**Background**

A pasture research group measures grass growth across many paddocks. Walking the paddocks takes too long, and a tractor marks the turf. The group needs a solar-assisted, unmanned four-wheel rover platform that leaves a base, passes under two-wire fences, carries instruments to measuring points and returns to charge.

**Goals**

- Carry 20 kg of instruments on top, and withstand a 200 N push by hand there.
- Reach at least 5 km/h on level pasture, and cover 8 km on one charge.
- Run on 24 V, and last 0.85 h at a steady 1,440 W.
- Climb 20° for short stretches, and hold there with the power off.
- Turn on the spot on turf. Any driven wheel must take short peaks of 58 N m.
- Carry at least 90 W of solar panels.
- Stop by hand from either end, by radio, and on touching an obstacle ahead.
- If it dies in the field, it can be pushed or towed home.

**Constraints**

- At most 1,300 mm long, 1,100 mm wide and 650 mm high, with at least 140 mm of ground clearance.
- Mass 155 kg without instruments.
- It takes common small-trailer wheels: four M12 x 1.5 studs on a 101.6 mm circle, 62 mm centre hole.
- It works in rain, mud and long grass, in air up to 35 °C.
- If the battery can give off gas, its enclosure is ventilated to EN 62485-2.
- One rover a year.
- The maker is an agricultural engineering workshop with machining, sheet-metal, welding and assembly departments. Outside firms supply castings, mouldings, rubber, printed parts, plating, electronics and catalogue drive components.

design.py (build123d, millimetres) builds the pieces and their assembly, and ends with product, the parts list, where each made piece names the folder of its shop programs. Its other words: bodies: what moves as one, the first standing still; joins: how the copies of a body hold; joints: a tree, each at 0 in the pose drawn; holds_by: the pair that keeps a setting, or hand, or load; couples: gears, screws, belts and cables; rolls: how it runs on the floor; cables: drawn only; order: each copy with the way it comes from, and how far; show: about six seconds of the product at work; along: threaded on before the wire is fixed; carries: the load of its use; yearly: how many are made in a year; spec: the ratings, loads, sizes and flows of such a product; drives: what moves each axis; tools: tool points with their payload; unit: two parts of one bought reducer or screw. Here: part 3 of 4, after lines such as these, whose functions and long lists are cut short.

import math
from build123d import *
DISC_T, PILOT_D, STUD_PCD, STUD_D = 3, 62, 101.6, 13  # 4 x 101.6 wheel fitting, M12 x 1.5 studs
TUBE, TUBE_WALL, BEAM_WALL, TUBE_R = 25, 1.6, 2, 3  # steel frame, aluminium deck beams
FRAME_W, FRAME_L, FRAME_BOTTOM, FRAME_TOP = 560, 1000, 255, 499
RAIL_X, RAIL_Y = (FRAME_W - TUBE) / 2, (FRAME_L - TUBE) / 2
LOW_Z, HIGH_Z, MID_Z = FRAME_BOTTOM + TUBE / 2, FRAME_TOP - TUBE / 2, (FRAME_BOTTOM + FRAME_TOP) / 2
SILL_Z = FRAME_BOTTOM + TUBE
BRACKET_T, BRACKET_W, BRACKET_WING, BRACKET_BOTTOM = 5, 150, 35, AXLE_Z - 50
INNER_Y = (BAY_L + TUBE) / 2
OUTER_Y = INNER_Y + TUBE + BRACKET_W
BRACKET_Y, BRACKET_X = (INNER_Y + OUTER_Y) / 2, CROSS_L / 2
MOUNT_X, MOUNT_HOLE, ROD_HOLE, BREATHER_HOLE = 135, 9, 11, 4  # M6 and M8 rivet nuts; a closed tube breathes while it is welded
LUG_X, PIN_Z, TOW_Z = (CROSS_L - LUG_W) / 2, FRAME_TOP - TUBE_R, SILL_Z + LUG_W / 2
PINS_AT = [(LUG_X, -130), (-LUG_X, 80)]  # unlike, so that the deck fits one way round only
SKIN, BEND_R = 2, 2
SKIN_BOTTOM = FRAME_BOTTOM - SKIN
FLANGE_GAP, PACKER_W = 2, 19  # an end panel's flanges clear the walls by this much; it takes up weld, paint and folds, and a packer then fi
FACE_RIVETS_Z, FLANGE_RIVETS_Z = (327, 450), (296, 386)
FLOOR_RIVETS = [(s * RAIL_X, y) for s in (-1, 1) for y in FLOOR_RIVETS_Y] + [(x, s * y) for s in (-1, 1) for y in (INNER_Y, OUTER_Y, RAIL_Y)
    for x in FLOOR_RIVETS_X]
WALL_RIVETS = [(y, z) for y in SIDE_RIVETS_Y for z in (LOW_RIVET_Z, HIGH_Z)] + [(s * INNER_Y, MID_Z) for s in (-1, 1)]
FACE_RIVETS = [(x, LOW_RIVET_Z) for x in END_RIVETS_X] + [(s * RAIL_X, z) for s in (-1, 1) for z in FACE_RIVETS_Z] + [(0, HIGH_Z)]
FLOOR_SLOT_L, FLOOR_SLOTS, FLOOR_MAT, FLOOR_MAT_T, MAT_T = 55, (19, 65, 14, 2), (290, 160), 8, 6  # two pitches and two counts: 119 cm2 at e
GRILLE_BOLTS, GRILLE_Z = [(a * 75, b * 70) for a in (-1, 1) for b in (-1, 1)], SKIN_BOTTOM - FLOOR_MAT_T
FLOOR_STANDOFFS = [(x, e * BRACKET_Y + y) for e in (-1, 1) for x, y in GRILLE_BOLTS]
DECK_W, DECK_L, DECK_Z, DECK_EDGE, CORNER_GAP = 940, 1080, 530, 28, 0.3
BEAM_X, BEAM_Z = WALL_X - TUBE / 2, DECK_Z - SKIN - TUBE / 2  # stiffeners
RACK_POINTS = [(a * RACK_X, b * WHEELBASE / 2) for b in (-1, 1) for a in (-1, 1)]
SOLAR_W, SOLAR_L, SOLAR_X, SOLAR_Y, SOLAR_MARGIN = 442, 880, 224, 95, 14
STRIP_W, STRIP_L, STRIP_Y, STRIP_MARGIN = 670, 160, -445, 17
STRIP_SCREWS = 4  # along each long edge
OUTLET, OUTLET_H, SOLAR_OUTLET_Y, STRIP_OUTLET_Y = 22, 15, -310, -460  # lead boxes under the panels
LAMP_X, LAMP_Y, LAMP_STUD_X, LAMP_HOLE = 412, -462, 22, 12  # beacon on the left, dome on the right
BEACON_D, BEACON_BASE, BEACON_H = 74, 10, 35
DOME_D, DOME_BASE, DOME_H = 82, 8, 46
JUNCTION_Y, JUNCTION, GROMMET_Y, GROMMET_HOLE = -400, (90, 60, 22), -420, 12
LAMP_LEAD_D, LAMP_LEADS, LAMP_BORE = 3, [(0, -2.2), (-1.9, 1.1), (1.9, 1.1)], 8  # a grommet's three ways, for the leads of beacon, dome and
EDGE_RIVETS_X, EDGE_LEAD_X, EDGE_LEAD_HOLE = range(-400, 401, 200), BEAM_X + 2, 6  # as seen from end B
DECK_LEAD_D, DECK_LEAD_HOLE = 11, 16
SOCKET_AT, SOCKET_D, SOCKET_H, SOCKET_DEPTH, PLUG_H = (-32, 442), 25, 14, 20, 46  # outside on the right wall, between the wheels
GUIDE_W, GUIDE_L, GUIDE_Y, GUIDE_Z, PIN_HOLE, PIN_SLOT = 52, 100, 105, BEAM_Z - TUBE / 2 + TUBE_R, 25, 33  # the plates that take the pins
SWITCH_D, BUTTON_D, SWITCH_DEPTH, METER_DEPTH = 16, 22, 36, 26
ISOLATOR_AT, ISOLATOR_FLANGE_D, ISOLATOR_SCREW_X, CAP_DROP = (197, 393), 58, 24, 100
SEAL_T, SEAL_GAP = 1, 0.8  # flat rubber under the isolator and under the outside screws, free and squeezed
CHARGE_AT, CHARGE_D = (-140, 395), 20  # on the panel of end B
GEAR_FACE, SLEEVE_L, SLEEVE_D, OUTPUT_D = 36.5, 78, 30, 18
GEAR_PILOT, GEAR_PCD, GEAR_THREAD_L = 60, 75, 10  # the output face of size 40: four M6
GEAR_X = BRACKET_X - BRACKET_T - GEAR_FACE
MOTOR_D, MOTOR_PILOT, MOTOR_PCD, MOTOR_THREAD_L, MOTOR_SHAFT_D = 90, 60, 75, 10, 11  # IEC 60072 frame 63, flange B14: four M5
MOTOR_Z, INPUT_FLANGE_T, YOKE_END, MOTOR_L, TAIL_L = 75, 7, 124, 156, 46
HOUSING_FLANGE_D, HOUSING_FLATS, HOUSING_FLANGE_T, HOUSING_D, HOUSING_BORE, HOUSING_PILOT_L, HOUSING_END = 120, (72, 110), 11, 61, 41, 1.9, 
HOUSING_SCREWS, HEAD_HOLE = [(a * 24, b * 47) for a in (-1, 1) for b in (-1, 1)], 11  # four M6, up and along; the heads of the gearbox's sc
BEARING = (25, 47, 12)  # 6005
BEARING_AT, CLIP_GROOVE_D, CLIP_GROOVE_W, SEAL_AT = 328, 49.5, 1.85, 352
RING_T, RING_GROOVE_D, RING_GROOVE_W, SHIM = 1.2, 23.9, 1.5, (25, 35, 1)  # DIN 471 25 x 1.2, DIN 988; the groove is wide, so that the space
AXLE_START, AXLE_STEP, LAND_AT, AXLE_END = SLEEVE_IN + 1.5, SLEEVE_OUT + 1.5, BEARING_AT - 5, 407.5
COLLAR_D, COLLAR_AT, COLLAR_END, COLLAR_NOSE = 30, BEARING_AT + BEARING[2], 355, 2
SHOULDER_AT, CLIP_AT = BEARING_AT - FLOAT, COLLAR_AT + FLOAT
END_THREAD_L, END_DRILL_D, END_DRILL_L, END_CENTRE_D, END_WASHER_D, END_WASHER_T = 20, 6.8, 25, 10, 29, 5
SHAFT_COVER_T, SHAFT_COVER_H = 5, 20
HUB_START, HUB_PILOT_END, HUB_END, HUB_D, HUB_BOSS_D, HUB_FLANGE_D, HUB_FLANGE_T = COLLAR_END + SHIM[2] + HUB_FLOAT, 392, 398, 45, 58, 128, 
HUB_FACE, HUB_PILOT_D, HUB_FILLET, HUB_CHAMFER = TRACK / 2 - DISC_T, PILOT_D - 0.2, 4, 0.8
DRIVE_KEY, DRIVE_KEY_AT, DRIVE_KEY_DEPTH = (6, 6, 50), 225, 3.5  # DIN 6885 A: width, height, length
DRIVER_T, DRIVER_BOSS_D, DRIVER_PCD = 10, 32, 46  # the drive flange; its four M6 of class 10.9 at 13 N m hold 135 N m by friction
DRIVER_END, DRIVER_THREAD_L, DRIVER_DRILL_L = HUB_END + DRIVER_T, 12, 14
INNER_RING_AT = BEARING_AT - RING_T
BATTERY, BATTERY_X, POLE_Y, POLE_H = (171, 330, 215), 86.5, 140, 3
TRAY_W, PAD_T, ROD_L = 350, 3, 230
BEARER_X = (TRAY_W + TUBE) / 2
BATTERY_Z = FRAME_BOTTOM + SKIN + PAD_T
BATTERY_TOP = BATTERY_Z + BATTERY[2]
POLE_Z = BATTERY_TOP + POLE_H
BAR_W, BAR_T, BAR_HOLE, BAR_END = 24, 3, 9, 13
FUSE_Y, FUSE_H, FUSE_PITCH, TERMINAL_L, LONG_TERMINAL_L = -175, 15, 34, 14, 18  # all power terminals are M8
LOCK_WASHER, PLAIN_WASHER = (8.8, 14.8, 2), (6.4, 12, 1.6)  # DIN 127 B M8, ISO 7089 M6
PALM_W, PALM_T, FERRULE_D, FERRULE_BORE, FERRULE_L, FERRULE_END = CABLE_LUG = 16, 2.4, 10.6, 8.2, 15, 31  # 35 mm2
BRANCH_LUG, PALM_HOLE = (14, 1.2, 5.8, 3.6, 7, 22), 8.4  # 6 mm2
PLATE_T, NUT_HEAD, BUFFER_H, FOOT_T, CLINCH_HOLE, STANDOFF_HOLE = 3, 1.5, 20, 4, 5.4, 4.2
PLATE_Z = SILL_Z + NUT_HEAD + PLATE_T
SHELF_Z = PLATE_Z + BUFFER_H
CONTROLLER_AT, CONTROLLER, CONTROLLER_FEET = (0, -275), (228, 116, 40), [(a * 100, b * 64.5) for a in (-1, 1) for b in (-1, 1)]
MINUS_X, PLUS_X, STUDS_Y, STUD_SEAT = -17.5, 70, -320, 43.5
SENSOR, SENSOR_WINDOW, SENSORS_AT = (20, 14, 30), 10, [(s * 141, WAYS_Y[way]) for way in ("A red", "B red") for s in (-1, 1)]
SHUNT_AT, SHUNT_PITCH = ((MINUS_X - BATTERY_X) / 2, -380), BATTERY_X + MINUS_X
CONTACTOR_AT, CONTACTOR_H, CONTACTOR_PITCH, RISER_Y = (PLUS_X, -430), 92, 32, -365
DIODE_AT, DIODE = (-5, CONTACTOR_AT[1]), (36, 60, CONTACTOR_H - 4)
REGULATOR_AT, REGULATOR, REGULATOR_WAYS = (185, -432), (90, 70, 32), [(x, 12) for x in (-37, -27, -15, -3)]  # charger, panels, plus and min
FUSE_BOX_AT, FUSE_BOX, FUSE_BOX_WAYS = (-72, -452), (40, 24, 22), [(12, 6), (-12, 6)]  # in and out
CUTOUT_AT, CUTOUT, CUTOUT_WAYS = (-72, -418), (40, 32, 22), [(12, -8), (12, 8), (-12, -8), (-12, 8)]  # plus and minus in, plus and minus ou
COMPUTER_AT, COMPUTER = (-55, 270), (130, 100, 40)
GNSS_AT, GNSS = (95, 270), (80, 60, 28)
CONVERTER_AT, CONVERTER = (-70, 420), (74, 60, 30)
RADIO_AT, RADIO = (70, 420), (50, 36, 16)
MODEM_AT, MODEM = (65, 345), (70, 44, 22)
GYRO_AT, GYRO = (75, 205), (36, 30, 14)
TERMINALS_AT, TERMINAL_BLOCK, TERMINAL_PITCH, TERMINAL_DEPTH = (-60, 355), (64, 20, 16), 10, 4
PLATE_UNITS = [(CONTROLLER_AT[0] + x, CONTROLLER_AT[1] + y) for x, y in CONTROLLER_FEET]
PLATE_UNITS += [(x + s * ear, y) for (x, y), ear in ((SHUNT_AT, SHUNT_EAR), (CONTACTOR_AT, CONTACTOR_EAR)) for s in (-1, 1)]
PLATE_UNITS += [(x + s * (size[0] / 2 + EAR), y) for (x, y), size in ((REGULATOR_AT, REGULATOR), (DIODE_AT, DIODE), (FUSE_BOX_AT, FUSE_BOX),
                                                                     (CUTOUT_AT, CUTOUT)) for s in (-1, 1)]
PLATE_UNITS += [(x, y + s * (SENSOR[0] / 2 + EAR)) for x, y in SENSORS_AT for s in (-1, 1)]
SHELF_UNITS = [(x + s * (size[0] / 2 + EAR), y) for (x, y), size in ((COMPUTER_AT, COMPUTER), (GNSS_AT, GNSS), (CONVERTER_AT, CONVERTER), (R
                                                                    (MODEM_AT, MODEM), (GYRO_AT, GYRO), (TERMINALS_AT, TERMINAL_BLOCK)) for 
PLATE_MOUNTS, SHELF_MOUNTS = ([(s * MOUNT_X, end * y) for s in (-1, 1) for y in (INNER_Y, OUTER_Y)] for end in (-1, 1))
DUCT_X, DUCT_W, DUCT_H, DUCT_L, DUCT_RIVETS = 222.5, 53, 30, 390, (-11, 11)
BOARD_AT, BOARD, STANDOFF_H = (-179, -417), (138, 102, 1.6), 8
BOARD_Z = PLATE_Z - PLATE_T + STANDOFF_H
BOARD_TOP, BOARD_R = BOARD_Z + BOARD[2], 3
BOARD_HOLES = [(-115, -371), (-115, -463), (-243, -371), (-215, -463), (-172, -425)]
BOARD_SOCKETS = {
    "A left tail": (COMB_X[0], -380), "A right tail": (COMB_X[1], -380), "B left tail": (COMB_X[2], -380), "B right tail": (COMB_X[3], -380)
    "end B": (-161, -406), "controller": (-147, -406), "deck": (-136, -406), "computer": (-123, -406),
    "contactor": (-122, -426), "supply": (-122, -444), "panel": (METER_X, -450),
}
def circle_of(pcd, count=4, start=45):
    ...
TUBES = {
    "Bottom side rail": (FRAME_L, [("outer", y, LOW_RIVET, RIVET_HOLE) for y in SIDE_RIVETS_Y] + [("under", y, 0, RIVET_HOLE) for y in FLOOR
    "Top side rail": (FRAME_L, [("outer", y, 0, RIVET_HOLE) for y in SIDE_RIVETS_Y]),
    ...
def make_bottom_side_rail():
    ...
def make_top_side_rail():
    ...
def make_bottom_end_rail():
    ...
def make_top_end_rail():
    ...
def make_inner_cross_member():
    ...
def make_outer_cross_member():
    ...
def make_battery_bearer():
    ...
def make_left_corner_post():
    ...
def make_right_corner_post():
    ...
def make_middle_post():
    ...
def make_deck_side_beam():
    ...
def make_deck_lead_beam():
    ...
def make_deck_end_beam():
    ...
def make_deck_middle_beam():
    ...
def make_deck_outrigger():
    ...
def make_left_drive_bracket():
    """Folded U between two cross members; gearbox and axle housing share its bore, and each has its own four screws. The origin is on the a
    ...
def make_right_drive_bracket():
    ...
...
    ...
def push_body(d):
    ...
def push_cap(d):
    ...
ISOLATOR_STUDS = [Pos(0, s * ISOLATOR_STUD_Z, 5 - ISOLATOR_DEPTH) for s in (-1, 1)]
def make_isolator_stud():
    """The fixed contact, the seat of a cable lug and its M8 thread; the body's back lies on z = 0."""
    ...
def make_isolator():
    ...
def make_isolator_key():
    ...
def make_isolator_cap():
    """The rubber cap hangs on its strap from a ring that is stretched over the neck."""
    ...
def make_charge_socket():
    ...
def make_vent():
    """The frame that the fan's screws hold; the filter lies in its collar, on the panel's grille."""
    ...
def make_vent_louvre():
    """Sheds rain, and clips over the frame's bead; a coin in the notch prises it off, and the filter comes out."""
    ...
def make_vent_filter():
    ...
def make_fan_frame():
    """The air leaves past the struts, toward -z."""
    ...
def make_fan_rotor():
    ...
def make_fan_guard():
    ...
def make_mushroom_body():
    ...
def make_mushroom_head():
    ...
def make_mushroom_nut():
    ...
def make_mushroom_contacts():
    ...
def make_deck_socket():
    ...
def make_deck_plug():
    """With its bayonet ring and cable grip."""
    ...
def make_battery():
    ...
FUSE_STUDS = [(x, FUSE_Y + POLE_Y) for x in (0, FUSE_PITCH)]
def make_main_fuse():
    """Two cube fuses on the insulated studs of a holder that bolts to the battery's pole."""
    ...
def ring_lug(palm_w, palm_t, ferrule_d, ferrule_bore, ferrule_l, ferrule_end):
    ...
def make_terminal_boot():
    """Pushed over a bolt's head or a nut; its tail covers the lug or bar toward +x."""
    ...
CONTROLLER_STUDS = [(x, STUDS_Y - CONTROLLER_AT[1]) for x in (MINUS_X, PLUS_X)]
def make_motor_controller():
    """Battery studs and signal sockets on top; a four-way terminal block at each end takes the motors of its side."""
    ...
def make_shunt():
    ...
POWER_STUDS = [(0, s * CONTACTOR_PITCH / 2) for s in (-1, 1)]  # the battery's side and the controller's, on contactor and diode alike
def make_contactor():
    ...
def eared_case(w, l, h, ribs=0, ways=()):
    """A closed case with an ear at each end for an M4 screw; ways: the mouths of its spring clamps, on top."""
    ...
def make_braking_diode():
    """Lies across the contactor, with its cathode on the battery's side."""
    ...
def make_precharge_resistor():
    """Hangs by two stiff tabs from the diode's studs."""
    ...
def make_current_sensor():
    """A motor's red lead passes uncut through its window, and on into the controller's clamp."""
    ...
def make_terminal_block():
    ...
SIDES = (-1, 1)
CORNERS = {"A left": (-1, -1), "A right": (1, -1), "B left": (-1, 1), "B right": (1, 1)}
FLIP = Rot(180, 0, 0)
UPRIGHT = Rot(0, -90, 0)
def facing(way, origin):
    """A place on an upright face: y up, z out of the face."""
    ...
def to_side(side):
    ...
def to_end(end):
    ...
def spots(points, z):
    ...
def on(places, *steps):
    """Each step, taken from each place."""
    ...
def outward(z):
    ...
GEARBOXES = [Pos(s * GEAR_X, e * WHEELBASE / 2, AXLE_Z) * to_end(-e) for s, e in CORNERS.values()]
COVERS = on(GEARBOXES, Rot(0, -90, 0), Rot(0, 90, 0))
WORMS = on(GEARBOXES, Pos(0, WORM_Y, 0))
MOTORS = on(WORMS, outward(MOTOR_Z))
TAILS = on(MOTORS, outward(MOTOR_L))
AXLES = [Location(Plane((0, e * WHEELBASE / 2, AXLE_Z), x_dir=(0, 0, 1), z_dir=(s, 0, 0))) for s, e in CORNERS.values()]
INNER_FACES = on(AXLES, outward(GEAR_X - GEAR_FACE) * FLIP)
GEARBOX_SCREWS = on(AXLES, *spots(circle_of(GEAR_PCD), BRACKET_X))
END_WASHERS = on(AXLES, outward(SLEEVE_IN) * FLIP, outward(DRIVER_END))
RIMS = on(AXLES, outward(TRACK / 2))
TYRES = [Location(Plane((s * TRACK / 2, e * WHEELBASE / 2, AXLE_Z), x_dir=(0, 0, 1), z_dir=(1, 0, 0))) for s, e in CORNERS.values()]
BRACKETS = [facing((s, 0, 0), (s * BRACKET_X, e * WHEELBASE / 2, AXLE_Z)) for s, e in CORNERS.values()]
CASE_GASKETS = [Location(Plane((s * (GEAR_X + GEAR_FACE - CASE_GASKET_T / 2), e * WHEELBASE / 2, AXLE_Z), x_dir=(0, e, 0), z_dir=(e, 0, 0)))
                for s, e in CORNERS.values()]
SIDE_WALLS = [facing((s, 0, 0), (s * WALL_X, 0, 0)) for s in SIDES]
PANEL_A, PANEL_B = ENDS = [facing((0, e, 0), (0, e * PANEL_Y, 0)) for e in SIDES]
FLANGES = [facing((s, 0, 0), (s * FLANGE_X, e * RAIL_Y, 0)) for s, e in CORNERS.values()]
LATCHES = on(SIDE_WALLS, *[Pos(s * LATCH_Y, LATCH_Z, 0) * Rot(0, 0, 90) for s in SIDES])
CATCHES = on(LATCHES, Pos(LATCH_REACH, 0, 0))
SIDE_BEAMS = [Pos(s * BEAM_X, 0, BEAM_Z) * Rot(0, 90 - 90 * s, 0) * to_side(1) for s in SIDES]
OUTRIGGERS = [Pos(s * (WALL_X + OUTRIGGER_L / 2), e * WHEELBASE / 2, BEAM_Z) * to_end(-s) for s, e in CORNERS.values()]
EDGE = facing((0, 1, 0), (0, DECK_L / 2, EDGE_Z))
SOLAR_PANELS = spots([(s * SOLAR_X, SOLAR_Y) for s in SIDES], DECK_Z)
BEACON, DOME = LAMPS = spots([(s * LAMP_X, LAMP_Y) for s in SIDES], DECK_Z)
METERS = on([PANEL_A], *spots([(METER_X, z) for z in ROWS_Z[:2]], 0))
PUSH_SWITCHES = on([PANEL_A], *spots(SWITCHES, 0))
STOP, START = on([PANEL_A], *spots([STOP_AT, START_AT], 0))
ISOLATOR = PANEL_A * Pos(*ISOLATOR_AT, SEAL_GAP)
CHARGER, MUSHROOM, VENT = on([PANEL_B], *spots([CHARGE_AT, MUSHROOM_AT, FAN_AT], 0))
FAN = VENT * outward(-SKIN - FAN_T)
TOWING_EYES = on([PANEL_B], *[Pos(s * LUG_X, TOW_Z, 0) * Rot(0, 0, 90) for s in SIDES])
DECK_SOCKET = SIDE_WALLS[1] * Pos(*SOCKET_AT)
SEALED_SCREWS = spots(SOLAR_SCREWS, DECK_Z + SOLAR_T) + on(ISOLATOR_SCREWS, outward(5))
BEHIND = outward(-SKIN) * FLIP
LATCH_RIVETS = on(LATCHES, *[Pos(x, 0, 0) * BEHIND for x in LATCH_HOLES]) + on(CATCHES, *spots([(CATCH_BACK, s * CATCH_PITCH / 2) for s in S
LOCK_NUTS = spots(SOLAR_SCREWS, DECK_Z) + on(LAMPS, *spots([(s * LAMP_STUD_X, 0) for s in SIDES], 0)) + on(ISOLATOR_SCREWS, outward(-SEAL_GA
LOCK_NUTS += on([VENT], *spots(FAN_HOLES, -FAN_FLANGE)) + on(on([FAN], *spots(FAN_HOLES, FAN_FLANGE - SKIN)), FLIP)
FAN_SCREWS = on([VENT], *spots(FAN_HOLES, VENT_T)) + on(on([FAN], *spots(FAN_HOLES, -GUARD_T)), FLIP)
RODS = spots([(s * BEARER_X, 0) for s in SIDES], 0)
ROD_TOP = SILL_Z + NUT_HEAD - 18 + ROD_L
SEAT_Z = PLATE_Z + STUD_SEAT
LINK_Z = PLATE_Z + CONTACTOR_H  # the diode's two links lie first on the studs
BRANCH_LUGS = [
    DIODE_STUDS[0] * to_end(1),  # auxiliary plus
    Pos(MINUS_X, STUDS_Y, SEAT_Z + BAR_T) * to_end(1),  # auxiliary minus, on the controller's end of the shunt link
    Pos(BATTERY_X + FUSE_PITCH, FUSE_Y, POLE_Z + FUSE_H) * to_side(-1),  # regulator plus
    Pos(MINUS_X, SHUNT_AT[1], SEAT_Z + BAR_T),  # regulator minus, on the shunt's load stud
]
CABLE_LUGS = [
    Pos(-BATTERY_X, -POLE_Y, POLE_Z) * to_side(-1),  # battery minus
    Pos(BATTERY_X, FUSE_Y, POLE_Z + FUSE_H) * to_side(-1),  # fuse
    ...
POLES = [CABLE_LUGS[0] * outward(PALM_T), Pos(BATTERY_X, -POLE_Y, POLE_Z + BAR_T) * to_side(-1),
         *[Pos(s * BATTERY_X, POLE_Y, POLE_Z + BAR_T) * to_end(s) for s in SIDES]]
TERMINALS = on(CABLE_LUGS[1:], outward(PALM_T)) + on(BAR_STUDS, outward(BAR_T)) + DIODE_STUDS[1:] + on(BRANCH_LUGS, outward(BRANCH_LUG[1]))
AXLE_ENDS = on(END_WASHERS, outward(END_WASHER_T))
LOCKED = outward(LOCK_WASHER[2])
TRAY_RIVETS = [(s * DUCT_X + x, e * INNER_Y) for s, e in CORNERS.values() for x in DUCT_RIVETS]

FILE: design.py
RIVETS = [
    *on(spots(FLOOR_RIVETS, SKIN_BOTTOM), FLIP),
    *spots(TRAY_RIVETS, SILL_Z + SKIN),
    *on(SIDE_WALLS, *spots(WALL_RIVETS, 0)),
    *on(ENDS, *spots(FACE_RIVETS, 0)),
]


def through_beams(sides, y):
    """In both walls of the side beams, from left to right."""
    return [facing((wall, 0, 0), (s * BEAM_X + wall * TUBE / 2, y, BEAM_Z)) for s in sides for wall in SIDES]


def copies(places, piece):
    return [place * piece for place in places]


if __name__ == "__main__":
    assembly = Compound(children=[
        *copies([Pos(s * RAIL_X, 0, LOW_Z) * to_side(s) for s in SIDES], make_bottom_side_rail()),  # Bottom side rail
        *copies([Pos(s * RAIL_X, 0, HIGH_Z) * to_side(s) for s in SIDES], make_top_side_rail()),  # Top side rail
        *copies([Pos(0, e * RAIL_Y, LOW_Z) * to_end(e) for e in SIDES], make_bottom_end_rail()),  # Bottom end rail
        *copies([Pos(0, e * RAIL_Y, HIGH_Z) * to_end(e) for e in SIDES], make_top_end_rail()),  # Top end rail
        *copies([Pos(0, e * INNER_Y, LOW_Z) for e in SIDES], make_inner_cross_member()),  # Inner cross member
        *copies([Pos(0, e * OUTER_Y, LOW_Z) for e in SIDES], make_outer_cross_member()),  # Outer cross member
        *copies([Pos(s * BEARER_X, 0, LOW_Z) * to_side(s) for s in SIDES], make_battery_bearer()),  # Battery bearer
        *copies([Pos(e * RAIL_X, e * RAIL_Y, MID_Z) * to_end(e) * UPRIGHT for e in SIDES], make_left_corner_post()),  # Left corner post
        *copies([Pos(-e * RAIL_X, e * RAIL_Y, MID_Z) * to_end(e) * UPRIGHT for e in SIDES], make_right_corner_post()),  # Right corner post
        *copies([Pos(s * RAIL_X, e * INNER_Y, MID_Z) * to_side(s) * UPRIGHT for s, e in CORNERS.values()], make_middle_post()),  # Middle post
        *copies(BRACKETS[::3], make_left_drive_bracket()),  # Left drive bracket
        *copies(BRACKETS[1:3], make_right_drive_bracket()),  # Right drive bracket
        *copies(spots(PINS_AT, PIN_Z) + on(TOWING_EYES, outward(-SKIN)), make_frame_lug()),  # Frame lug
        *copies(spots(PINS_AT, PIN_Z), make_deck_pin()),  # Deck pin
        Pos(0, 0, FRAME_BOTTOM) * FLIP * make_battery_tray(),  # Battery tray-1
        *copies(spots(PLATE_MOUNTS + SHELF_MOUNTS, SILL_Z), rivet_nut(6, MOUNT_HOLE, 13, 15.5, 6.5)),  # Rivet nut M6
        *copies(on(RODS, outward(SILL_Z)), rivet_nut(8, ROD_HOLE, 16, 18, 8)),  # Rivet nut M8
        Pos(0, 0, SKIN_BOTTOM) * make_floor(),  # Floor-1
        *copies(on(spots(FLOOR_STANDOFFS, FRAME_BOTTOM), FLIP), make_grille_standoff()),  # Grille standoff
        *copies([Pos(0, e * BRACKET_Y, SKIN_BOTTOM) for e in SIDES], make_floor_filter()),  # Floor filter
        *copies([Pos(0, e * BRACKET_Y, GRILLE_Z) for e in SIDES], make_floor_grille()),  # Floor grille
        *copies(on(spots(FLOOR_STANDOFFS, GRILLE_Z - SKIN), FLIP), hex_bolt(5, 10)),  # Grille bolt
        SIDE_WALLS[0] * make_side_wall(),  # Side wall-1
        SIDE_WALLS[1] * make_socket_wall(),  # Socket wall-1
        PANEL_A * make_control_panel(),  # Control panel-1
        PANEL_B * make_end_panel(),  # End panel-1
        *copies(on(FLANGES, outward(-SKIN)), make_corner_packer()),  # Corner packer
        *copies(RIVETS, blind_rivet(4.8, SKIN + TUBE_WALL)),  # Skin rivet
        *copies(on(FLANGES, *spots([(0, z) for z in FLANGE_RIVETS_Z], 0)), blind_rivet(4.8, 2 * SKIN + FLANGE_GAP + TUBE_WALL)),  # Corner rivet
        *copies(LATCHES, make_latch_base()),  # Latch base
        *copies(LATCHES, make_latch_lever()),  # Latch lever
        *copies(LATCHES, make_latch_bail()),  # Latch bail
        *copies(CATCHES, make_catch_plate()),  # Catch plate

        *copies(LATCH_RIVETS, blind_rivet(4, SKIN + 1.2)),  # Latch rivet

        *copies(GEARBOXES, make_gearbox_case()),  # Gearbox case
        *copies(COVERS, make_gearbox_cover()),  # Gearbox cover
        *copies(WORMS, make_worm()),  # Worm
        *copies(on(AXLES, outward(GEAR_X)), make_worm_wheel()),  # Worm wheel
        *copies(on(COVERS, outward(14.5)), outer_ring(30, 55, 13)),  # Output bearing outer ring
        *copies(on(COVERS, outward(14.5)), inner_ring(30, 55, 13)),  # Output bearing inner ring
        *copies(on(COVERS, outward(38.5) * FLIP), lip_seal(30, 47, free=True)),  # Output seal
        *copies(on(WORMS, outward(40)), outer_ring(25, 47, 12)),  # Input bearing outer ring
        *copies(on(WORMS, outward(40)), inner_ring(25, 47, 12)),  # Input bearing inner ring
        *copies(on(WORMS, outward(-47)), outer_ring(15, 35, 11)),  # Worm bearing outer ring
        *copies(on(WORMS, outward(-47)), inner_ring(15, 35, 11)),  # Worm bearing inner ring
        *copies(on(WORMS, outward(61) * FLIP), lip_seal(25, 47, free=True)),  # Input seal
        *copies(MOTORS, make_motor_flange()),  # Motor flange
        *copies(MOTORS, make_motor_stator()),  # Motor stator
        *copies(MOTORS, make_motor_end_bell()),  # Motor end bell
        *copies(MOTORS, make_motor_brushes()),  # Motor brushes
        *copies(MOTORS, make_motor_armature()),  # Motor armature
        *copies(on(MOTORS, outward(3)), outer_ring(15, 35, 11)),  # Motor bearing outer ring
        *copies(on(MOTORS, outward(3)), inner_ring(15, 35, 11)),  # Motor bearing inner ring
        *copies(on(MOTORS, outward(143)), outer_ring(12, 32, 10)),  # Tail bearing outer ring
        *copies(on(MOTORS, outward(143)), inner_ring(12, 32, 10)),  # Tail bearing inner ring
        *copies(TAILS, make_brake_magnet()),  # Brake magnet
        *copies(TAILS, make_brake_plate()),  # Brake plate
        *copies(TAILS, make_brake_disc()),  # Brake disc
        *copies(TAILS, make_encoder_reader()),  # Encoder reader
        *copies(TAILS, make_encoder_disc()),  # Encoder disc
        *copies(TAILS, make_motor_tail_cover()),  # Motor tail cover
        *copies(MOTORS, make_motor_plug()),  # Motor plug
        *copies(on(on(MOTORS, *spots(circle_of(MOTOR_PCD), -INPUT_FLANGE_T)), FLIP), hex_bolt(5, 14)),  # Motor screw
        *copies(GEARBOX_SCREWS, cap_screw(6, 12)),  # Gearbox screw
        *copies(INNER_FACES, make_shaft_cover()),  # Shaft cover
        *copies(on(INNER_FACES, *spots(circle_of(GEAR_PCD), SHAFT_COVER_T)), cap_screw(6, 12)),  # Cover screw
        *copies([Pos(s * GEAR_X, e * BRACKET_Y, FRAME_BOTTOM) * to_end(-s) for s, e in CORNERS.values()], make_gearbox_skirt()),  # Gearbox skirt
        *copies(CASE_GASKETS, make_gearbox_gasket()),  # Gearbox gasket

        *copies(AXLES, make_axle_housing()),  # Axle housing
        *copies(on(AXLES, *spots(HOUSING_SCREWS, BRACKET_X + HOUSING_FLANGE_T)), cap_screw(6, 16)),  # Housing screw
        *copies(on(AXLES, outward(BEARING_AT)), outer_ring(*BEARING)),  # Axle bearing outer ring
        *copies(on(AXLES, outward(BEARING_AT)), inner_ring(*BEARING)),  # Axle bearing inner ring
        *copies(on(AXLES, outward(CLIP_AT)), make_circlip()),  # Circlip
        *copies(on(AXLES, outward(SEAL_AT) * FLIP), lip_seal(COLLAR_D, BEARING[1])),  # Axle seal
        *copies(AXLES, make_axle()),  # Axle
        *copies(AXLES, make_axle_spacer()),  # Axle spacer
        *copies(on(AXLES, key_plane(DRIVE_KEY_AT, DRIVE_KEY_DEPTH, OUTPUT_D).location), parallel_key(*DRIVE_KEY)),  # Drive key
        *copies(on(AXLES, outward(INNER_RING_AT)), make_shaft_circlip()),  # Shaft circlip
        *copies(END_WASHERS, make_end_washer()),  # End washer
        *copies(AXLE_ENDS + POLES + TERMINALS, make_spring_washer()),  # Spring washer
        *copies(on(AXLE_ENDS, LOCKED), hex_bolt(8, 25)),  # End bolt
        *copies(AXLES, make_hub()),  # Hub
        *copies(on(AXLES, outward(HOUSING_END)), make_v_ring()),  # V-ring
        *copies(on(AXLES, outward(HUB_START)), make_hub_bush()),  # Hub bush
        *copies(on(AXLES, outward(COLLAR_END)), flat_washer(*SHIM)),  # Hub washer
        *copies(AXLES, make_drive_flange()),  # Drive flange
        *copies(on(AXLES, *spots(circle_of(DRIVER_PCD), DRIVER_END)), cap_screw(6, 20)),  # Drive screw
        *copies(AXLES, make_hub_cap()),  # Hub cap
        *copies(on(AXLES, *spots(circle_of(STUD_PCD, start=0), HUB_FACE - HUB_FLANGE_T)), make_wheel_stud()),  # Wheel stud
        *copies(on(RIMS, *spots(circle_of(STUD_PCD, start=0), 0)), make_wheel_nut()),  # Wheel nut
        *copies(RIMS, make_rim()),  # Rim
        *copies(on(RIMS, VALVE), make_valve()),  # Valve
        *copies(TYRES, make_tyre()),  # Tyre

        Pos(0, 0, FRAME_BOTTOM + SKIN) * make_battery_pad(),  # Battery pad-1
        *copies([Pos(s * BATTERY_X, 0, BATTERY_Z) * to_end(s) for s in SIDES], make_battery()),  # Battery
        Pos(0, 0, BATTERY_TOP) * FLIP * make_battery_clamp(),  # Battery clamp-1
        *copies(on(RODS, outward(ROD_TOP)), make_clamp_rod()),  # Clamp rod
        *copies(on(RODS, outward(SILL_Z + NUT_HEAD)), hex_nut(8, 13, 4)),  # Rod lock nut
        *copies(on(RODS, outward(BATTERY_TOP + SKIN)), hex_nut(8, 13, 6.8, 2.4)),  # Clamp nut
        Pos(0, POLE_Y, POLE_Z) * make_battery_link(),  # Battery link-1
        Pos(BATTERY_X, -POLE_Y, POLE_Z) * make_main_fuse(),  # Main fuse-1
        *copies(on(POLES, LOCKED), hex_bolt(8, TERMINAL_L)),  # Pole bolt
        *copies(CABLE_LUGS, ring_lug(*CABLE_LUG)),  # Cable lug
        *copies(BRANCH_LUGS, ring_lug(*BRANCH_LUG)),  # Branch lug
        *copies(on(TERMINALS, LOCKED), hex_nut(8, 13, 6.8)),  # Terminal nut
        *copies(POLES + TERMINALS, make_terminal_boot()),  # Terminal boot
        *copies([Pos(s * DUCT_X, 0, SILL_Z) * FLIP for s in SIDES], make_cable_tray()),  # Cable tray
        Pos(0, 0, PLATE_Z) * make_power_plate(),  # Power plate-1
        *copies(spots(PLATE_MOUNTS, PLATE_Z), cap_screw(6, 20)),  # Plate screw
        Pos(*CONTROLLER_AT, PLATE_Z) * make_motor_controller(),  # Motor controller-1
        Pos(*SHUNT_AT, PLATE_Z) * make_shunt(),  # Shunt-1
        Pos(*CONTACTOR_AT, PLATE_Z) * make_contactor(),  # Contactor-1
        Pos(MINUS_X, (SHUNT_AT[1] + STUDS_Y) / 2, SEAT_Z) * to_side(1) * make_shunt_link(),  # Shunt link-1
        Pos(PLUS_X, RISER_Y, LINK_Z + BAR_T) * Plane((0, 0, 0), x_dir=(0, 0, -1), z_dir=(0, 1, 0)).location * make_contactor_link(),  # Contactor link-1
        Pos(*DIODE_AT, PLATE_Z) * make_braking_diode(),  # Braking diode-1
        *copies(on([Pos((PLUS_X + DIODE_AT[0]) / 2, DIODE_AT[1])], *spots(POWER_STUDS, LINK_Z)), make_diode_link()),  # Diode link
        Pos(*DIODE_AT, LINK_Z + BAR_T) * make_precharge_resistor(),  # Precharge resistor-1
        *copies(on(spots(SENSORS_AT, PLATE_Z), to_side(1)), make_current_sensor()),  # Current sensor
        Pos(*REGULATOR_AT, PLATE_Z) * eared_case(*REGULATOR, ribs=9, ways=REGULATOR_WAYS),  # Charge regulator-1
        Pos(*FUSE_BOX_AT, PLATE_Z) * eared_case(*FUSE_BOX, ways=FUSE_BOX_WAYS),  # Auxiliary fuse-1
        Pos(*CUTOUT_AT, PLATE_Z) * eared_case(*CUTOUT, ways=CUTOUT_WAYS),  # Battery cut-out-1
        Pos(*BOARD_AT, BOARD_Z) * make_control_board(),  # Control board-1
        *copies(spots(BOARD_HOLES, PLATE_Z - PLATE_T), make_standoff()),  # Standoff
        *copies(spots(BOARD_HOLES, BOARD_TOP), cap_screw(3, 6)),  # Board screw
        *copies(spots(SHELF_MOUNTS, SILL_Z + NUT_HEAD), make_rubber_mount()),  # Rubber mount
        Pos(0, 0, SHELF_Z) * make_electronics_shelf(),  # Electronics shelf-1
        *copies(spots(SHELF_MOUNTS, SHELF_Z), flat_washer(*PLAIN_WASHER)),  # Shelf washer
        *copies(spots(SHELF_MOUNTS, SHELF_Z + PLAIN_WASHER[2]), cap_screw(6, 10)),  # Shelf screw
        Pos(*COMPUTER_AT, SHELF_Z) * eared_case(*COMPUTER, ribs=14),  # Navigation computer-1
        Pos(*GNSS_AT, SHELF_Z) * eared_case(*GNSS),  # Satellite receiver-1
        Pos(*CONVERTER_AT, SHELF_Z) * eared_case(*CONVERTER, ribs=7),  # Voltage converter-1
        Pos(*RADIO_AT, SHELF_Z) * eared_case(*RADIO),  # Radio receiver-1
        Pos(*MODEM_AT, SHELF_Z) * eared_case(*MODEM),  # Data radio-1
        Pos(*GYRO_AT, SHELF_Z) * eared_case(*GYRO),  # Heading sensor-1
        Pos(*TERMINALS_AT, SHELF_Z) * make_terminal_block(),  # Terminal block-1
        *copies(on(spots(PLATE_UNITS, PLATE_Z - PLATE_T) + spots(SHELF_UNITS, SHELF_Z - PLATE_T), FLIP), make_clinch_nut()),  # Clinch nut
        *copies(spots(PLATE_UNITS, PLATE_Z + FOOT_T) + spots(SHELF_UNITS, SHELF_Z + FOOT_T), cap_screw(4, 10)),  # Unit screw

        *copies(METERS, make_meter_case()),  # Meter case
        *copies(METERS, make_meter_window()),  # Meter window
        *copies(PUSH_SWITCHES, push_body(SWITCH_D)),  # Switch body
        *copies(PUSH_SWITCHES, push_cap(SWITCH_D)),  # Switch cap
        *copies(on(PUSH_SWITCHES, BEHIND), hex_nut(SWITCH_D, 19, 3)),  # Switch nut
        STOP * push_body(BUTTON_D),  # Stop button body-1
        STOP * push_cap(BUTTON_D),  # Stop button cap-1
        START * push_body(BUTTON_D),  # Start button body-1
        START * push_cap(BUTTON_D),  # Start button cap-1
        *copies(on([STOP, START], BEHIND), hex_nut(BUTTON_D, 25, 3)),  # Button nut
        PANEL_A * Pos(*ISOLATOR_AT) * make_isolator_gasket(),  # Isolator gasket-1
        ISOLATOR * make_isolator(),  # Isolator-1
        *copies(on([ISOLATOR], *ISOLATOR_STUDS), make_isolator_stud()),  # Isolator stud
        ISOLATOR * make_isolator_key(),  # Isolator key-1
        ISOLATOR * make_isolator_cap(),  # Isolator cap-1
        *copies(on(SEALED_SCREWS[-2:], outward(SEAL_GAP)), button_screw(16)),  # Isolator screw
        CHARGER * make_charge_socket(),  # Charge socket-1
        CHARGER * BEHIND * hex_nut(CHARGE_D, 23, 3),  # Socket nut-1
        VENT * make_vent(),  # Vent-1
        VENT * make_vent_filter(),  # Vent filter-1
        VENT * make_vent_louvre(),  # Vent louvre-1
        FAN * make_fan_frame(),  # Fan frame-1
        FAN * make_fan_rotor(),  # Fan rotor-1
        FAN * make_fan_guard(),  # Fan guard-1
        *copies(FAN_SCREWS, button_screw(16)),  # Fan screw
        MUSHROOM * make_mushroom_body(),  # Front stop body-1
        MUSHROOM * make_mushroom_head(),  # Front stop head-1
        MUSHROOM * make_mushroom_nut(),  # Front stop nut-1
        MUSHROOM * make_mushroom_contacts(),  # Front stop contacts-1
        *copies(TOWING_EYES, make_towing_eye()),  # Towing eye
        *copies(on(TOWING_EYES, outward(-BRACKET_T) * BEHIND), hex_nut(10, 16, 8.4)),  # Eye nut
        DECK_SOCKET * make_deck_socket(),  # Deck socket-1
        DECK_SOCKET * BEHIND * hex_nut(SOCKET_D, 30, 4),  # Deck socket nut-1
        DECK_SOCKET * make_deck_plug(),  # Deck plug-1

        Pos(0, 0, DECK_Z) * make_deck(),  # Deck-1
        SIDE_BEAMS[0] * make_deck_side_beam(),  # Deck side beam-1
        SIDE_BEAMS[1] * make_deck_lead_beam(),  # Deck lead beam-1
        *copies([Pos(0, e * RAIL_Y, BEAM_Z) * to_end(e) for e in SIDES], make_deck_end_beam()),  # Deck end beam
        Pos(0, 0, BEAM_Z) * make_deck_middle_beam(),  # Deck middle beam-1
        *copies(OUTRIGGERS, make_deck_outrigger()),  # Deck outrigger
        *copies(spots(RACK_POINTS, DECK_Z), rivet_nut(6, MOUNT_HOLE, 13, 18, 6.5)),  # Rack nut
        Pos(0, 0, BEAM_Z - TUBE / 2) * make_deck_gasket(),  # Deck gasket-1
        Pos(*PINS_AT[0], GUIDE_Z) * make_deck_hole_plate(),  # Deck hole plate-1
        Pos(*PINS_AT[1], GUIDE_Z) * make_deck_slot_plate(),  # Deck slot plate-1
        *copies([facing((0, e, 0), (0, e * FRAME_L / 2, BEAM_Z)) for e in SIDES], make_gas_filter()),  # Gas filter
        *copies(through_beams(SIDES, GROMMET_Y), grommet(GROMMET_HOLE, LAMP_LEAD_D, LAMP_LEADS)),  # Grommet
        *copies(through_beams([1], SOCKET_AT[0]), grommet(DECK_LEAD_HOLE, DECK_LEAD_D, [(0, 0)])),  # Lead grommet
        *copies(SOLAR_PANELS, solar_backing(SOLAR_W, SOLAR_L, SOLAR_OUTLET_Y - SOLAR_Y)),  # Solar panel backing
        *copies(SOLAR_PANELS, solar_cells(SOLAR_W, SOLAR_L, SOLAR_MARGIN, 3, 6)),  # Solar panel cells
        Pos(0, STRIP_Y, DECK_Z) * solar_backing(STRIP_W, STRIP_L, STRIP_OUTLET_Y - STRIP_Y, STRIP_SCREWS),  # Narrow panel backing-1
        Pos(0, STRIP_Y, DECK_Z) * solar_cells(STRIP_W, STRIP_L, STRIP_MARGIN, 5, 1),  # Narrow panel cells-1
        *copies(SEALED_SCREWS, flat_washer(4, 9, SEAL_T)),  # Sealing washer
        *copies(on(SEALED_SCREWS[:-2], outward(SEAL_GAP)), button_screw(12)),  # Panel screw
        *copies(on(LOCK_NUTS, BEHIND), hex_nut(4, 7, 3.2, 1.8)),  # Lock nut M4
        Pos(0, JUNCTION_Y, DECK_Z - SKIN) * make_junction_box(),  # Junction box-1
        BEACON * lamp_base(BEACON_D, BEACON_BASE),  # Beacon base-1
        BEACON * make_beacon_lamp(),  # Beacon lamp-1
        BEACON * make_beacon_lens(),  # Beacon lens-1
        DOME * lamp_base(DOME_D, DOME_BASE),  # Dome base-1
        DOME * make_antenna(),  # Antenna-1
        DOME * make_dome_cover(),  # Dome cover-1
        EDGE * make_edge_rail(),  # Safety edge rail-1
        EDGE * make_edge_rubber(),  # Safety edge rubber-1
        *copies(on([EDGE], *spots([(x, 0) for x in EDGE_RIVETS_X], SKIN)), blind_rivet(4, 2 * SKIN)),  # Edge rivet
    ])


# ---------------------------------------------------------------- The product


def named(piece, *numbers):
    return [f"{piece}-{n}" for n in numbers]


def run(piece, first, last):
    return named(piece, *range(first, last + 1))


def at_corner(n, *pieces):
    """The copies of these pieces in drive n; (piece, count) where a drive has several."""
    counted = [p if isinstance(p, tuple) else (p, 1) for p in pieces]
    return [copy for piece, count in counted for copy in run(piece, (n - 1) * count + 1, n * count)]


def made(name, material, finish, **more):
    return {name: {"folder": name.lower().replace(" ", "_"), "material": material, "finish": finish, **more}}


def unit(bought, **parts):
    """A bought unit: each part with its material, finish, grams and threads."""
    return {name.replace("_", " "): {"bought": bought, "material": material, "finish": finish, "grams": grams, **({"threads": threads} if threads else {})}
            for name, (material, finish, grams, *threads) in parts.items()}


def thread(male, d, pitch, z0, z1, at=(0, 0)):
    return {"male": male, "d": d, "pitch": pitch, "from": [*at, z0], "to": [*at, z1]}


def studs(d, pitch, z0, z1, points):
    return [thread(True, d, pitch, z0, z1, at) for at in points]


def tapped(d, pitch, z0, z1, points):
    return [thread(False, d, pitch, z0, z1, at) for at in points]


def put(names, way, travel, **more):
    return {"put": [names] if isinstance(names, str) else names, "from": list(way), "travel": travel, **more}


def first(*names):
    return {"put": list(names)}


def joined(kind, these, those):
    return [[a, b, kind] for a in these for b in those]


def cable(d, colour, *corners):
    """A lead along straight runs; each corner is rounded to a little over three diameters."""
    points = [Vector(p) for p in corners]
    ways = [(b - a).normalized() for a, b in zip(points, points[1:])]
    through = [(points[0], ways[0])]
    for corner, a, b in zip(points[1:], ways, ways[1:]):
        half, r = math.radians(a.get_angle(b)) / 2, 3.3 * d
        through += [(corner - a * r * math.tan(half), a), (corner + (b - a).normalized() * r * (1 / math.cos(half) - 1), (a + b).normalized()),
                    (corner + b * r * math.tan(half), b)]
    through.append((points[-1], ways[-1]))
    return {"d": d, "finish": f"{colour} rubber", "through": [["chassis", [round(v, 2) for v in p], [round(v, 4) for v in way]] for p, way in through]}


def lug_mouth(place, size):
    return (place * Pos(size[-1], 0, size[2] / 2)).position


def socket(name, z=BOARD_TOP):
    return (*BOARD_SOCKETS[name], z)


def drop(name, z):
    """Down from the height z into a socket of the board."""
    return socket(name, z), socket(name)


STEEL, BRIGHT, ZINC, ALU, BLACK = "mild steel S235", "bright steel", "zinc steel", "aluminium 5052-H32", "black plastic"
RING = ("bearing steel 100Cr6", BRIGHT)
SEAL = ("rubber NBR", "black rubber")
CAST = ("aluminium A380", "aluminium")
FRAME_PAINT = "light grey paint"
ABOVE, BELOW = (0, 0, 1), (0, 0, -1)

GEARBOX_PARTS = ["Gearbox case", ("Gearbox cover", 2), "Worm", "Worm wheel", ("Output bearing outer ring", 2), ("Output bearing inner ring", 2),
                 ("Output seal", 2),
                 "Input bearing outer ring", "Input bearing inner ring", "Worm bearing outer ring", "Worm bearing inner ring", "Input seal"]
MOTOR_PARTS = ["Motor flange", "Motor stator", "Motor end bell", "Motor brushes", "Motor armature", "Motor bearing outer ring", "Motor bearing inner ring",
               "Tail bearing outer ring", "Tail bearing inner ring",
               "Brake magnet", "Brake plate", "Brake disc", "Encoder reader", "Encoder disc", "Motor tail cover"]
ROTOR_PARTS = ["Motor armature", "Worm", "Motor bearing inner ring", "Tail bearing inner ring", "Input bearing inner ring", "Worm bearing inner ring",
               "Brake disc", "Encoder disc"]
WHEEL_PARTS = ["Axle", "Worm wheel", ("Output bearing inner ring", 2), "Axle bearing inner ring", "Axle spacer", "Drive key", "Shaft circlip",
               ("End washer", 2), ("Spring washer", 2), ("End bolt", 2), "Hub", "Hub bush", "V-ring", "Hub washer", "Drive flange", ("Drive screw", 4),
               "Hub cap", ("Wheel stud", 4), ("Wheel nut", 4), "Rim", "Valve", "Tyre"]
LATCH_PARTS = ["Latch base", "Latch lever", "Latch bail"]
DRIVES = [(n, name, s, e) for n, (name, (s, e)) in enumerate(CORNERS.items(), 1)]
BRACKET_COPIES = ["Left drive bracket-1", "Right drive bracket-1", "Right drive bracket-2", "Left drive bracket-2"]
POST_COPIES = ["Left corner post-1", "Right corner post-1", "Right corner post-2", "Left corner post-2"]
WALL_COPIES, SIDE_BEAM_COPIES = ["Side wall-1", "Socket wall-1"], ["Deck side beam-1", "Deck lead beam-1"]
BEAM_COPIES = SIDE_BEAM_COPIES + named("Deck end beam", 1, 2)
BUTTONS = [(f"switch {n}", f"Switch body-{n}", f"Switch cap-{n}", place) for n, place in enumerate(PUSH_SWITCHES, 1)]
BUTTONS += [("stop button", "Stop button body-1", "Stop button cap-1", STOP), ("start button", "Start button body-1", "Start button cap-1", START)]

pieces = {
    **{k: v for name in TUBES for k, v in (made(name, "aluminium 6063-T6", "aluminium") if name.startswith("Deck") else made(name, STEEL,
        FRAME_PAINT)).items()},

    **made("Left drive bracket", STEEL, FRAME_PAINT), **made("Right drive bracket", STEEL, FRAME_PAINT), **made("Deck pin", STEEL, FRAME_PAINT),
    **made("Frame lug", STEEL, FRAME_PAINT), **made("Deck hole plate", ALU, "aluminium"), **made("Deck slot plate", ALU, "aluminium"),
    **made("Socket wall", ALU, "aluminium"), **made("Floor filter", "foam", "dark grey rubber"), **made("Gas filter", "foam", "dark grey rubber"),
    **made("Floor grille", ALU, "aluminium"), **made("Corner packer", ALU, "aluminium"),
    **made("Battery tray", STEEL, FRAME_PAINT), **made("Battery clamp", STEEL, ZINC), **made("Battery pad", "rubber EPDM", "black rubber"),
    **made("Floor", ALU, "aluminium"), **made("Side wall", ALU, "aluminium"), **made("Control panel", ALU, "aluminium"), **made("End panel", ALU, "aluminium"),
    **made("Deck", ALU, "aluminium"), **made("Deck gasket", "foam", "black rubber"), **made("Gearbox skirt", "rubber EPDM", "black rubber"),
    **made("Isolator gasket", "rubber EPDM", "black rubber"), **made("Gearbox gasket", "foam", "black rubber"),
    **made("Axle", "steel C45", ZINC), **made("Axle housing", "aluminium 6061-T6", "aluminium"), **made("Axle spacer", STEEL, ZINC),
    **made("End washer", "steel C45", ZINC), **made("Hub", "steel C45", ZINC), **made("Drive flange", "steel C45", ZINC),
    **made("Power plate", ALU, "aluminium"), **made("Electronics shelf", ALU, "aluminium"), **made("Cable tray", ALU, "aluminium"),
    **made("Battery link", "copper", "orange paint"), **made("Shunt link", "copper", "black paint"), **made("Contactor link", "copper", "red paint"),
    **made("Diode link", "copper", "red paint"), **made("Control board", "FR4", "green plastic"),

    **unit("worm gearbox size 40, 1:40, hollow output 18, input IEC 63 B14", Gearbox_case=(*CAST, 760),
           Gearbox_cover=(*CAST, 170, *tapped(6, 1, GEAR_FACE, GEAR_FACE - GEAR_THREAD_L, circle_of(GEAR_PCD))),
           Worm=("case-hardening steel 16MnCr5", BRIGHT, 275), Worm_wheel=("phosphor bronze", "bronze", 520),
           Output_bearing_outer_ring=(*RING, 80), Output_bearing_inner_ring=(*RING, 38), Output_seal=(*SEAL, 15),
           Input_bearing_outer_ring=(*RING, 52), Input_bearing_inner_ring=(*RING, 28), Worm_bearing_outer_ring=(*RING, 30), Worm_bearing_inner_ring=(*RING, 15),
           Input_seal=(*SEAL, 17)),
    **unit("output cover for worm gearbox size 40", Shaft_cover=("PA6-GF30", BLACK, 25)),
    **unit("DC motor 24 V 260 W 3000 rpm, four poles, IEC 63 B14, with spring brake 1 N m, encoder, thermistor and keyed plug",
           Motor_flange=(*CAST, 250, *tapped(5, 0.8, 0, MOTOR_THREAD_L, circle_of(MOTOR_PCD))), Motor_plug=("PA6", BLACK, 35),
           Motor_stator=(STEEL, "black paint", 1300), Motor_end_bell=(*CAST, 260), Motor_brushes=("carbon", "dark grey plastic", 45),
           Motor_armature=("electrical steel and copper", "copper", 1550),
           Motor_bearing_outer_ring=(*RING, 30), Motor_bearing_inner_ring=(*RING, 15), Tail_bearing_outer_ring=(*RING, 25), Tail_bearing_inner_ring=(*RING, 12),
           Brake_magnet=(STEEL, ZINC, 280), Brake_plate=(STEEL, "blackened steel", 50), Brake_disc=("steel with linings", "dark grey plastic", 25),
           Encoder_reader=("FR4", "green plastic", 8), Encoder_disc=("aluminium 6061-T6", "aluminium", 4), Motor_tail_cover=("ABS", BLACK, 25)),
    **unit("tubeless wheel with lug tyre 428 x 186 on a rim 8 x 6, 4 x 101.6", Tyre=("rubber NR", "#2a2826 rubber", 3300), Rim=(STEEL, ZINC, 1900),
           Valve=("rubber EPDM", "black rubber", 9)),
    **unit("knurled wheel stud M12 x 1.5 x 30", Wheel_stud=("bolt steel 23MnB4", ZINC, 36, thread(True, 12, 1.5, HUB_FLANGE_T, 30))),
    **unit("cone wheel nut M12 x 1.5", Wheel_nut=("bolt steel 23MnB4", ZINC, 21, thread(False, 12, 1.5, -2, 13))),
    "Axle bearing outer ring": {"bought": "BEARING 6005"}, "Axle bearing inner ring": {"bought": "BEARING 6005"},
    **unit("bore circlip DIN 472 47 x 1.75, groove 49.5 x 1.85", Circlip=("spring steel", "blackened steel", 6.5)),
    **unit("rotary shaft seal 30 x 47 x 7, type AS, nbr", Axle_seal=(*SEAL, 16)),
    "V-ring": {"bought": "V-ring seal VA-45", "material": SEAL[0], "finish": SEAL[1], "grams": 6},
    **unit("parallel key DIN6885 A 6 x 6 x 50, steel C45", Drive_key=("steel C45", BRIGHT, 14)),
    **unit("shaft circlip DIN 471 25 x 1.2, groove 23.9 x 1.3", Shaft_circlip=("spring steel", "blackened steel", 1.8)),
    **unit("wrapped composite bush 25 x 28 x 30", Hub_bush=("mild steel strip with sintered bronze and PTFE lining", "tin", 28)),
    **unit("push-on rubber cap for a 58 mm hub, 31 deep", Hub_cap=("rubber NBR", "grey rubber", 13)),
    **unit("spring lock washer M8, DIN 127 B, 8.1 x 14.8 x 2", Spring_washer=(ZINC, ZINC, 1.6)),
    **unit("shim ring 25 x 35 x 1, stainless steel, DIN 988", Hub_washer=("stainless steel 304", "stainless steel", 3.7)),
    **unit("eye bolt DIN580 M10, 230 kg, steel C15E, zinc-plated", Towing_eye=("forged steel C15E", ZINC, 93, thread(True, 10, 1.5, 0, -17))),

    **unit("gel battery 12 V 110 Ah, 330 x 171 x 215",
           Battery=("lead gel in ABS", "#3a3d42 plastic", 30000,
                    *tapped(8, 1.25, BATTERY[2] + POLE_H, BATTERY[2] + POLE_H - 12, [(0, s * POLE_Y) for s in SIDES]))),
    **unit("two-way battery terminal fuse holder with fuses 250 A and 30 A, 58 V",
           Main_fuse=("copper", "tin", 120, *studs(8, 1.25, FUSE_H, FUSE_H + TERMINAL_L, FUSE_STUDS))),
    **unit("bare ring terminal 35 mm2, M8", Cable_lug=("copper", "tin", 11)),
    **unit("bare ring terminal 6 mm2, M8", Branch_lug=("copper", "tin", 2.5)),
    **unit("insulating boot for an M8 battery terminal", Terminal_boot=("rubber EPDM", "red rubber", 9)),
    **unit("blade fuse 10 A in a holder with cover", Auxiliary_fuse=("PA6", BLACK, 25)),
    **unit("low-voltage disconnect 24 V 10 A, off after 60 s under 22.2 V, on again at 25.2 V, 2 mA", **{"Battery cut-out": ("PA6", "#1d5fae plastic", 50)}),
    **unit("programmable motor controller 24 V, 2 x 150 A, with encoder and analogue inputs, a fault output and a logic supply of its own",
           Motor_controller=("aluminium 6063-T6", "#1c1f24 paint", 1100, *studs(8, 1.25, STUD_SEAT, STUD_SEAT + LONG_TERMINAL_L, CONTROLLER_STUDS))),
    **unit("current shunt 300 A 75 mV on a base", Shunt=("brass", "brass", 260,
        *studs(8, 1.25, STUD_SEAT, STUD_SEAT + LONG_TERMINAL_L, [(s * SHUNT_PITCH / 2, 0) for s in SIDES]))),
    **unit("sealed contactor 300 A, coil 24 V 6 W",
           Contactor=("PBT-GF30", BLACK, 450, *studs(8, 1.25, CONTACTOR_H, CONTACTOR_H + LONG_TERMINAL_L, POWER_STUDS))),
    **unit("rectifier diode 100 V 300 A on a heat sink, insulated base",
           Braking_diode=("aluminium 6063-T6", "#1c1f24 paint", 350, *studs(8, 1.25, CONTACTOR_H, CONTACTOR_H + LONG_TERMINAL_L, POWER_STUDS))),
    **unit("precharge resistor 220 ohm 10 W with sleeved M8 tabs", Precharge_resistor=("ceramic", "white plastic", 15)),
    **unit("Hall current sensor +-100 A, 5 V, window 10 mm, with lead and plug", Current_sensor=("PBT-GF30", "#1d5fae plastic", 20)),
    **unit("solar charge regulator 24 V 10 A with a second DC input, and fuse 20 A", Charge_regulator=("aluminium 6063-T6", "#1d5fae paint", 300)),
    **unit("navigation computer 12 V 10 W, fanless", Navigation_computer=("aluminium 6063-T6", "dark grey paint", 450)),
    **unit("RTK satellite receiver 5 V 2 W", Satellite_receiver=("aluminium 6063-T6", "#d9b310 paint", 140)),
    **unit("DC converter 24 V to 12 V 5 A", Voltage_converter=(*CAST, 190)),
    **unit("radio control receiver 2.4 GHz 5 V, with a fail-safe stop relay 5 A", Radio_receiver=("ABS", BLACK, 35)),
    **unit("data radio 915 MHz 1 W, USB 5 V 3 W", Data_radio=("aluminium 6063-T6", "aluminium", 90)),
    **unit("inertial heading sensor with gyros, accelerometers and compass, USB 5 V 0.5 W", Heading_sensor=("aluminium 6063-T6", "orange paint", 25)),
    **unit("terminal block, six ways, 10 A", Terminal_block=("PA6", "grey plastic", 30)),
    **unit("keyed bayonet connector M25, IP67, 6 poles 10 A and three coaxial",
           Deck_socket=(*CAST, 40, thread(True, SOCKET_D, 1.5, 0, -12)), Deck_plug=(*CAST, 70),
           Deck_socket_nut=("brass", "nickel", 9, thread(False, SOCKET_D, 1.5, 0, 4))),
    **unit("rubber buffer mount 20 x 20 M6, stud 18 mm and tapped hole",
           Rubber_mount=("rubber NR", "black rubber", 20, thread(True, 6, 1, 0, -18), thread(False, 6, 1, BUFFER_H, BUFFER_H - 6))),

    **unit("LED panel meter 24 V, cut-out 45 x 26", Meter_case=("ABS", BLACK, 20), Meter_window=("acrylic", "#4a1218 plastic", 1.5)),
    **unit("sealed push switch 16 mm, latching, 3 A", Switch_body=("PA6", BLACK, 9, thread(True, SWITCH_D, 1, 0, -16)), Switch_cap=("PA6", BLACK, 1)),
    **unit("panel nut M16 x 1", Switch_nut=("brass", "nickel", 3, thread(False, SWITCH_D, 1, 0, 3))),
    **unit("stop push button 22 mm, latching, normally closed, 5 A",
           Stop_button_body=("stainless steel 304", "stainless steel", 30, thread(True, BUTTON_D, 1, 0, -16)),
           Stop_button_cap=("stainless steel 304", "stainless steel", 8)),
    **unit("start push button 22 mm, momentary, 5 A", Start_button_body=("stainless steel 304", "stainless steel", 30, thread(True, BUTTON_D, 1, 0, -16)),
           Start_button_cap=("stainless steel 304", "stainless steel", 8)),
    **unit("panel nut M22 x 1", Button_nut=("brass", "nickel", 5, thread(False, BUTTON_D, 1, 0, 3))),
    **unit("battery isolator switch 24 V 250 A with key, cap and a wall between its studs", Isolator=("PA6-GF30", BLACK, 110),
           Isolator_stud=("copper", "copper", 22, thread(True, 8, 1.25, -5, -5 - TERMINAL_L)),
           Isolator_key=("PA6", "#e8452f plastic", 11), Isolator_cap=("rubber EPDM", "black rubber", 9)),
    **unit("charge socket 20 mm, 2 poles 10 A, with cap", Charge_socket=("brass", "nickel", 35, thread(True, CHARGE_D, 1, 0, -12))),
    **unit("panel nut M20 x 1", Socket_nut=("brass", "nickel", 4, thread(False, CHARGE_D, 1, 0, 3))),
    **unit("filter frame 130 x 130 for a fan of 120, with mat and clip-on louvre", Vent=("ASA", BLACK, 20), Vent_louvre=("ASA", BLACK, 35),
           Vent_filter=("foam", "dark grey rubber", 3)),
    **unit("safety edge 900 x 24 x 32 on its rail, normally closed, 24 V 0.5 A, with lead", Safety_edge_rail=("aluminium 6063-T6", "aluminium", 200),
           Safety_edge_rubber=("rubber EPDM", "black rubber", 330)),
    **unit("axial fan 120 x 120 x 38, 24 V, 185 m3/h", Fan_frame=("PBT-GF30", BLACK, 180), Fan_rotor=("PBT-GF30", "dark grey plastic", 124)),
    **unit("moulded finger guard for a 120 mm fan", Fan_guard=("PA6", BLACK, 14)),
    **unit("emergency stop button 22 mm, 40 mm head, twist release, 1 NC",
           Front_stop_body=("PA6", BLACK, 14, thread(True, BUTTON_D, 1.5, -0.5, -13)), Front_stop_head=("PA6", "red plastic", 14),
           Front_stop_nut=("PA6", "grey plastic", 4, thread(False, BUTTON_D, 1.5, -SKIN - 6, -SKIN)), Front_stop_contacts=("PA6", "grey plastic", 17)),
    **unit("rubber washer 4 x 9 x 1, EPDM", Sealing_washer=("rubber EPDM", "black rubber", 0.1)),
    **unit("marine solar panel 18 V 50 W, 880 x 442", Solar_panel_backing=("aluminium sandwich", "white paint", 1000),
           Solar_panel_cells=("silicon in ETFE", "#7588ab paint", 500)),
    **unit("marine solar panel 36 V 10 W, 670 x 160", Narrow_panel_backing=("aluminium sandwich", "white paint", 280),
           Narrow_panel_cells=("silicon in ETFE", "#6b7488 paint", 110)),
    **unit("solar junction box with blocking diodes", Junction_box=("PC", BLACK, 70)),
    **unit("amber LED beacon 24 V 5 W", Beacon_base=("PC", BLACK, 45, *studs(4, 0.7, 0, -9, [(s * LAMP_STUD_X, 0) for s in SIDES])),
           Beacon_lamp=("FR4", "#ffd36b plastic", 20), Beacon_lens=("PC", "#e8820c plastic", 20)),
    **unit("satellite, 2.4 GHz and 915 MHz antennas in one dome, 5 V",
           Dome_base=("ASA", BLACK, 50, *studs(4, 0.7, 0, -9, [(s * LAMP_STUD_X, 0) for s in SIDES])),
           Antenna=("ceramic", "white plastic", 60), Dome_cover=("ASA", "#1a2038 plastic", 21)),
    **unit("sealing membrane grommet for a 12 mm hole and up to three 3 mm leads", Grommet=("rubber", "black rubber", 1)),
    **unit("sealing membrane grommet for a 16 mm hole and an 11 mm lead", Lead_grommet=("rubber", "black rubber", 1.5)),

    **unit("toggle latch 75 x 25, strip bail, zinc steel, 750 N", Latch_base=(ZINC, ZINC, 9), Latch_lever=(ZINC, ZINC, 12), Latch_bail=(ZINC, ZINC, 5)),
    **unit("catch plate for toggle latch 75, 25 wide, zinc steel, 1000 N", Catch_plate=(ZINC, ZINC, 4.6)),
    **unit("blind rivet 4.8 x 8, dome, aluminium, grip 2.5 to 4", Skin_rivet=("aluminium AlMg3.5", "aluminium", 1.1)),
    **unit("blind rivet 4.8 x 14, dome, aluminium, grip 7 to 10", Corner_rivet=("aluminium AlMg3.5", "aluminium", 1.4)),
    **unit("blind rivet 4 x 8, dome, aluminium, grip 3 to 5", Latch_rivet=("aluminium AlMg3.5", "aluminium", 0.7)),
    **unit("blind rivet 4 x 8, dome, aluminium, closed end, grip 3 to 5", Edge_rivet=("aluminium AlMg3.5", "aluminium", 0.7)),
    **unit("blind rivet nut M6, flat head, sheet 0.5-3, steel", Rivet_nut_M6=(ZINC, ZINC, 4.3, thread(False, 6, 1, -7.5, -14))),
    **unit("blind rivet nut M8, flat head, sheet 0.5-3, steel", Rivet_nut_M8=(ZINC, ZINC, 7, thread(False, 8, 1.25, -8.5, -16.5))),
    **unit("blind rivet nut M6, flat head, sheet 3-5.5, steel", Rack_nut=(ZINC, ZINC, 4.8, thread(False, 6, 1, -10, -16.5))),
    **{name: {"bought": standard} for name, standard in {
        "Motor screw": "ISO4017 M5x14", "Gearbox screw": "ISO4762 M6x12", "Cover screw": "ISO4762 M6x12", "Housing screw": "ISO4762 M6x16",
        "End bolt": "ISO4017 M8x25", "Eye nut": "ISO4032 M10", "Fan screw": "ISO7380 M4x16", "Drive screw": "ISO4762 M6x20",
        "Grille bolt": "ISO4017 M5x10", "Grille standoff": f"STANDOFF M5x{SKIN + FLOOR_MAT_T}",
        "Clamp rod": f"ROD M8x{ROD_L}", "Rod lock nut": "ISO4035 M8", "Clamp nut": "ISO7040 M8", "Pole bolt": f"ISO4017 M8x{TERMINAL_L}",
        "Terminal nut": "ISO4032 M8",
        "Plate screw": "ISO4762 M6x20", "Shelf screw": "ISO4762 M6x10", "Shelf washer": "ISO7089 M6", "Unit screw": "ISO4762 M4x10", "Clinch nut": "CLINCH M4",
        "Standoff": f"STANDOFF M3x{STANDOFF_H}", "Board screw": "ISO4762 M3x6",
        "Isolator screw": "ISO7380 M4x16", "Panel screw": "ISO7380 M4x12", "Lock nut M4": "ISO10511 M4"}.items()},
}
for rivet in ("Skin rivet", "Corner rivet", "Latch rivet", "Edge rivet"):
    pieces[rivet]["set"] = True
for outdoors in ("Gearbox screw", "Cover screw", "Housing screw", "Isolator screw", "Panel screw", "Fan screw", "Grille bolt", "Lock nut M4"):
    pieces[outdoors]["finish"] = "stainless steel"
# The drives' screws and the eyes' nuts go on with medium thread locker, which is not drawn; the end bolts take 24 N m, the wheel nuts 80
# The hub is packed with grease between its V-ring and its cap, which is not drawn
# The switches and the sockets are sold with a sealing ring under their bezels, and the lugs are sleeved; neither is drawn
for springy in ("Circlip", "Shaft circlip", "Grommet", "Lead grommet"):
    pieces[springy]["flexible"] = True
pieces["Axle"]["threads"] = [thread(False, 8, 1.25, AXLE_START, AXLE_START + END_THREAD_L), thread(False, 8, 1.25, AXLE_END, AXLE_END - END_THREAD_L)]
pieces["Hub"]["threads"] = tapped(6, 1, HUB_END, HUB_END - DRIVER_THREAD_L, circle_of(DRIVER_PCD))

joins = [
    # The frame is MIG welded all round each joint, and painted before the rivet nuts go in; no bead is drawn
    *joined("weld", named("Bottom side rail", 1, 2), named("Bottom end rail", 1, 2) + named("Inner cross member", 1, 2) + named("Outer cross member", 1, 2)),
    *joined("weld", named("Top side rail", 1, 2), named("Top end rail", 1, 2)),
    *joined("weld", named("Battery bearer", 1, 2) + ["Battery tray-1"], named("Inner cross member", 1, 2)),
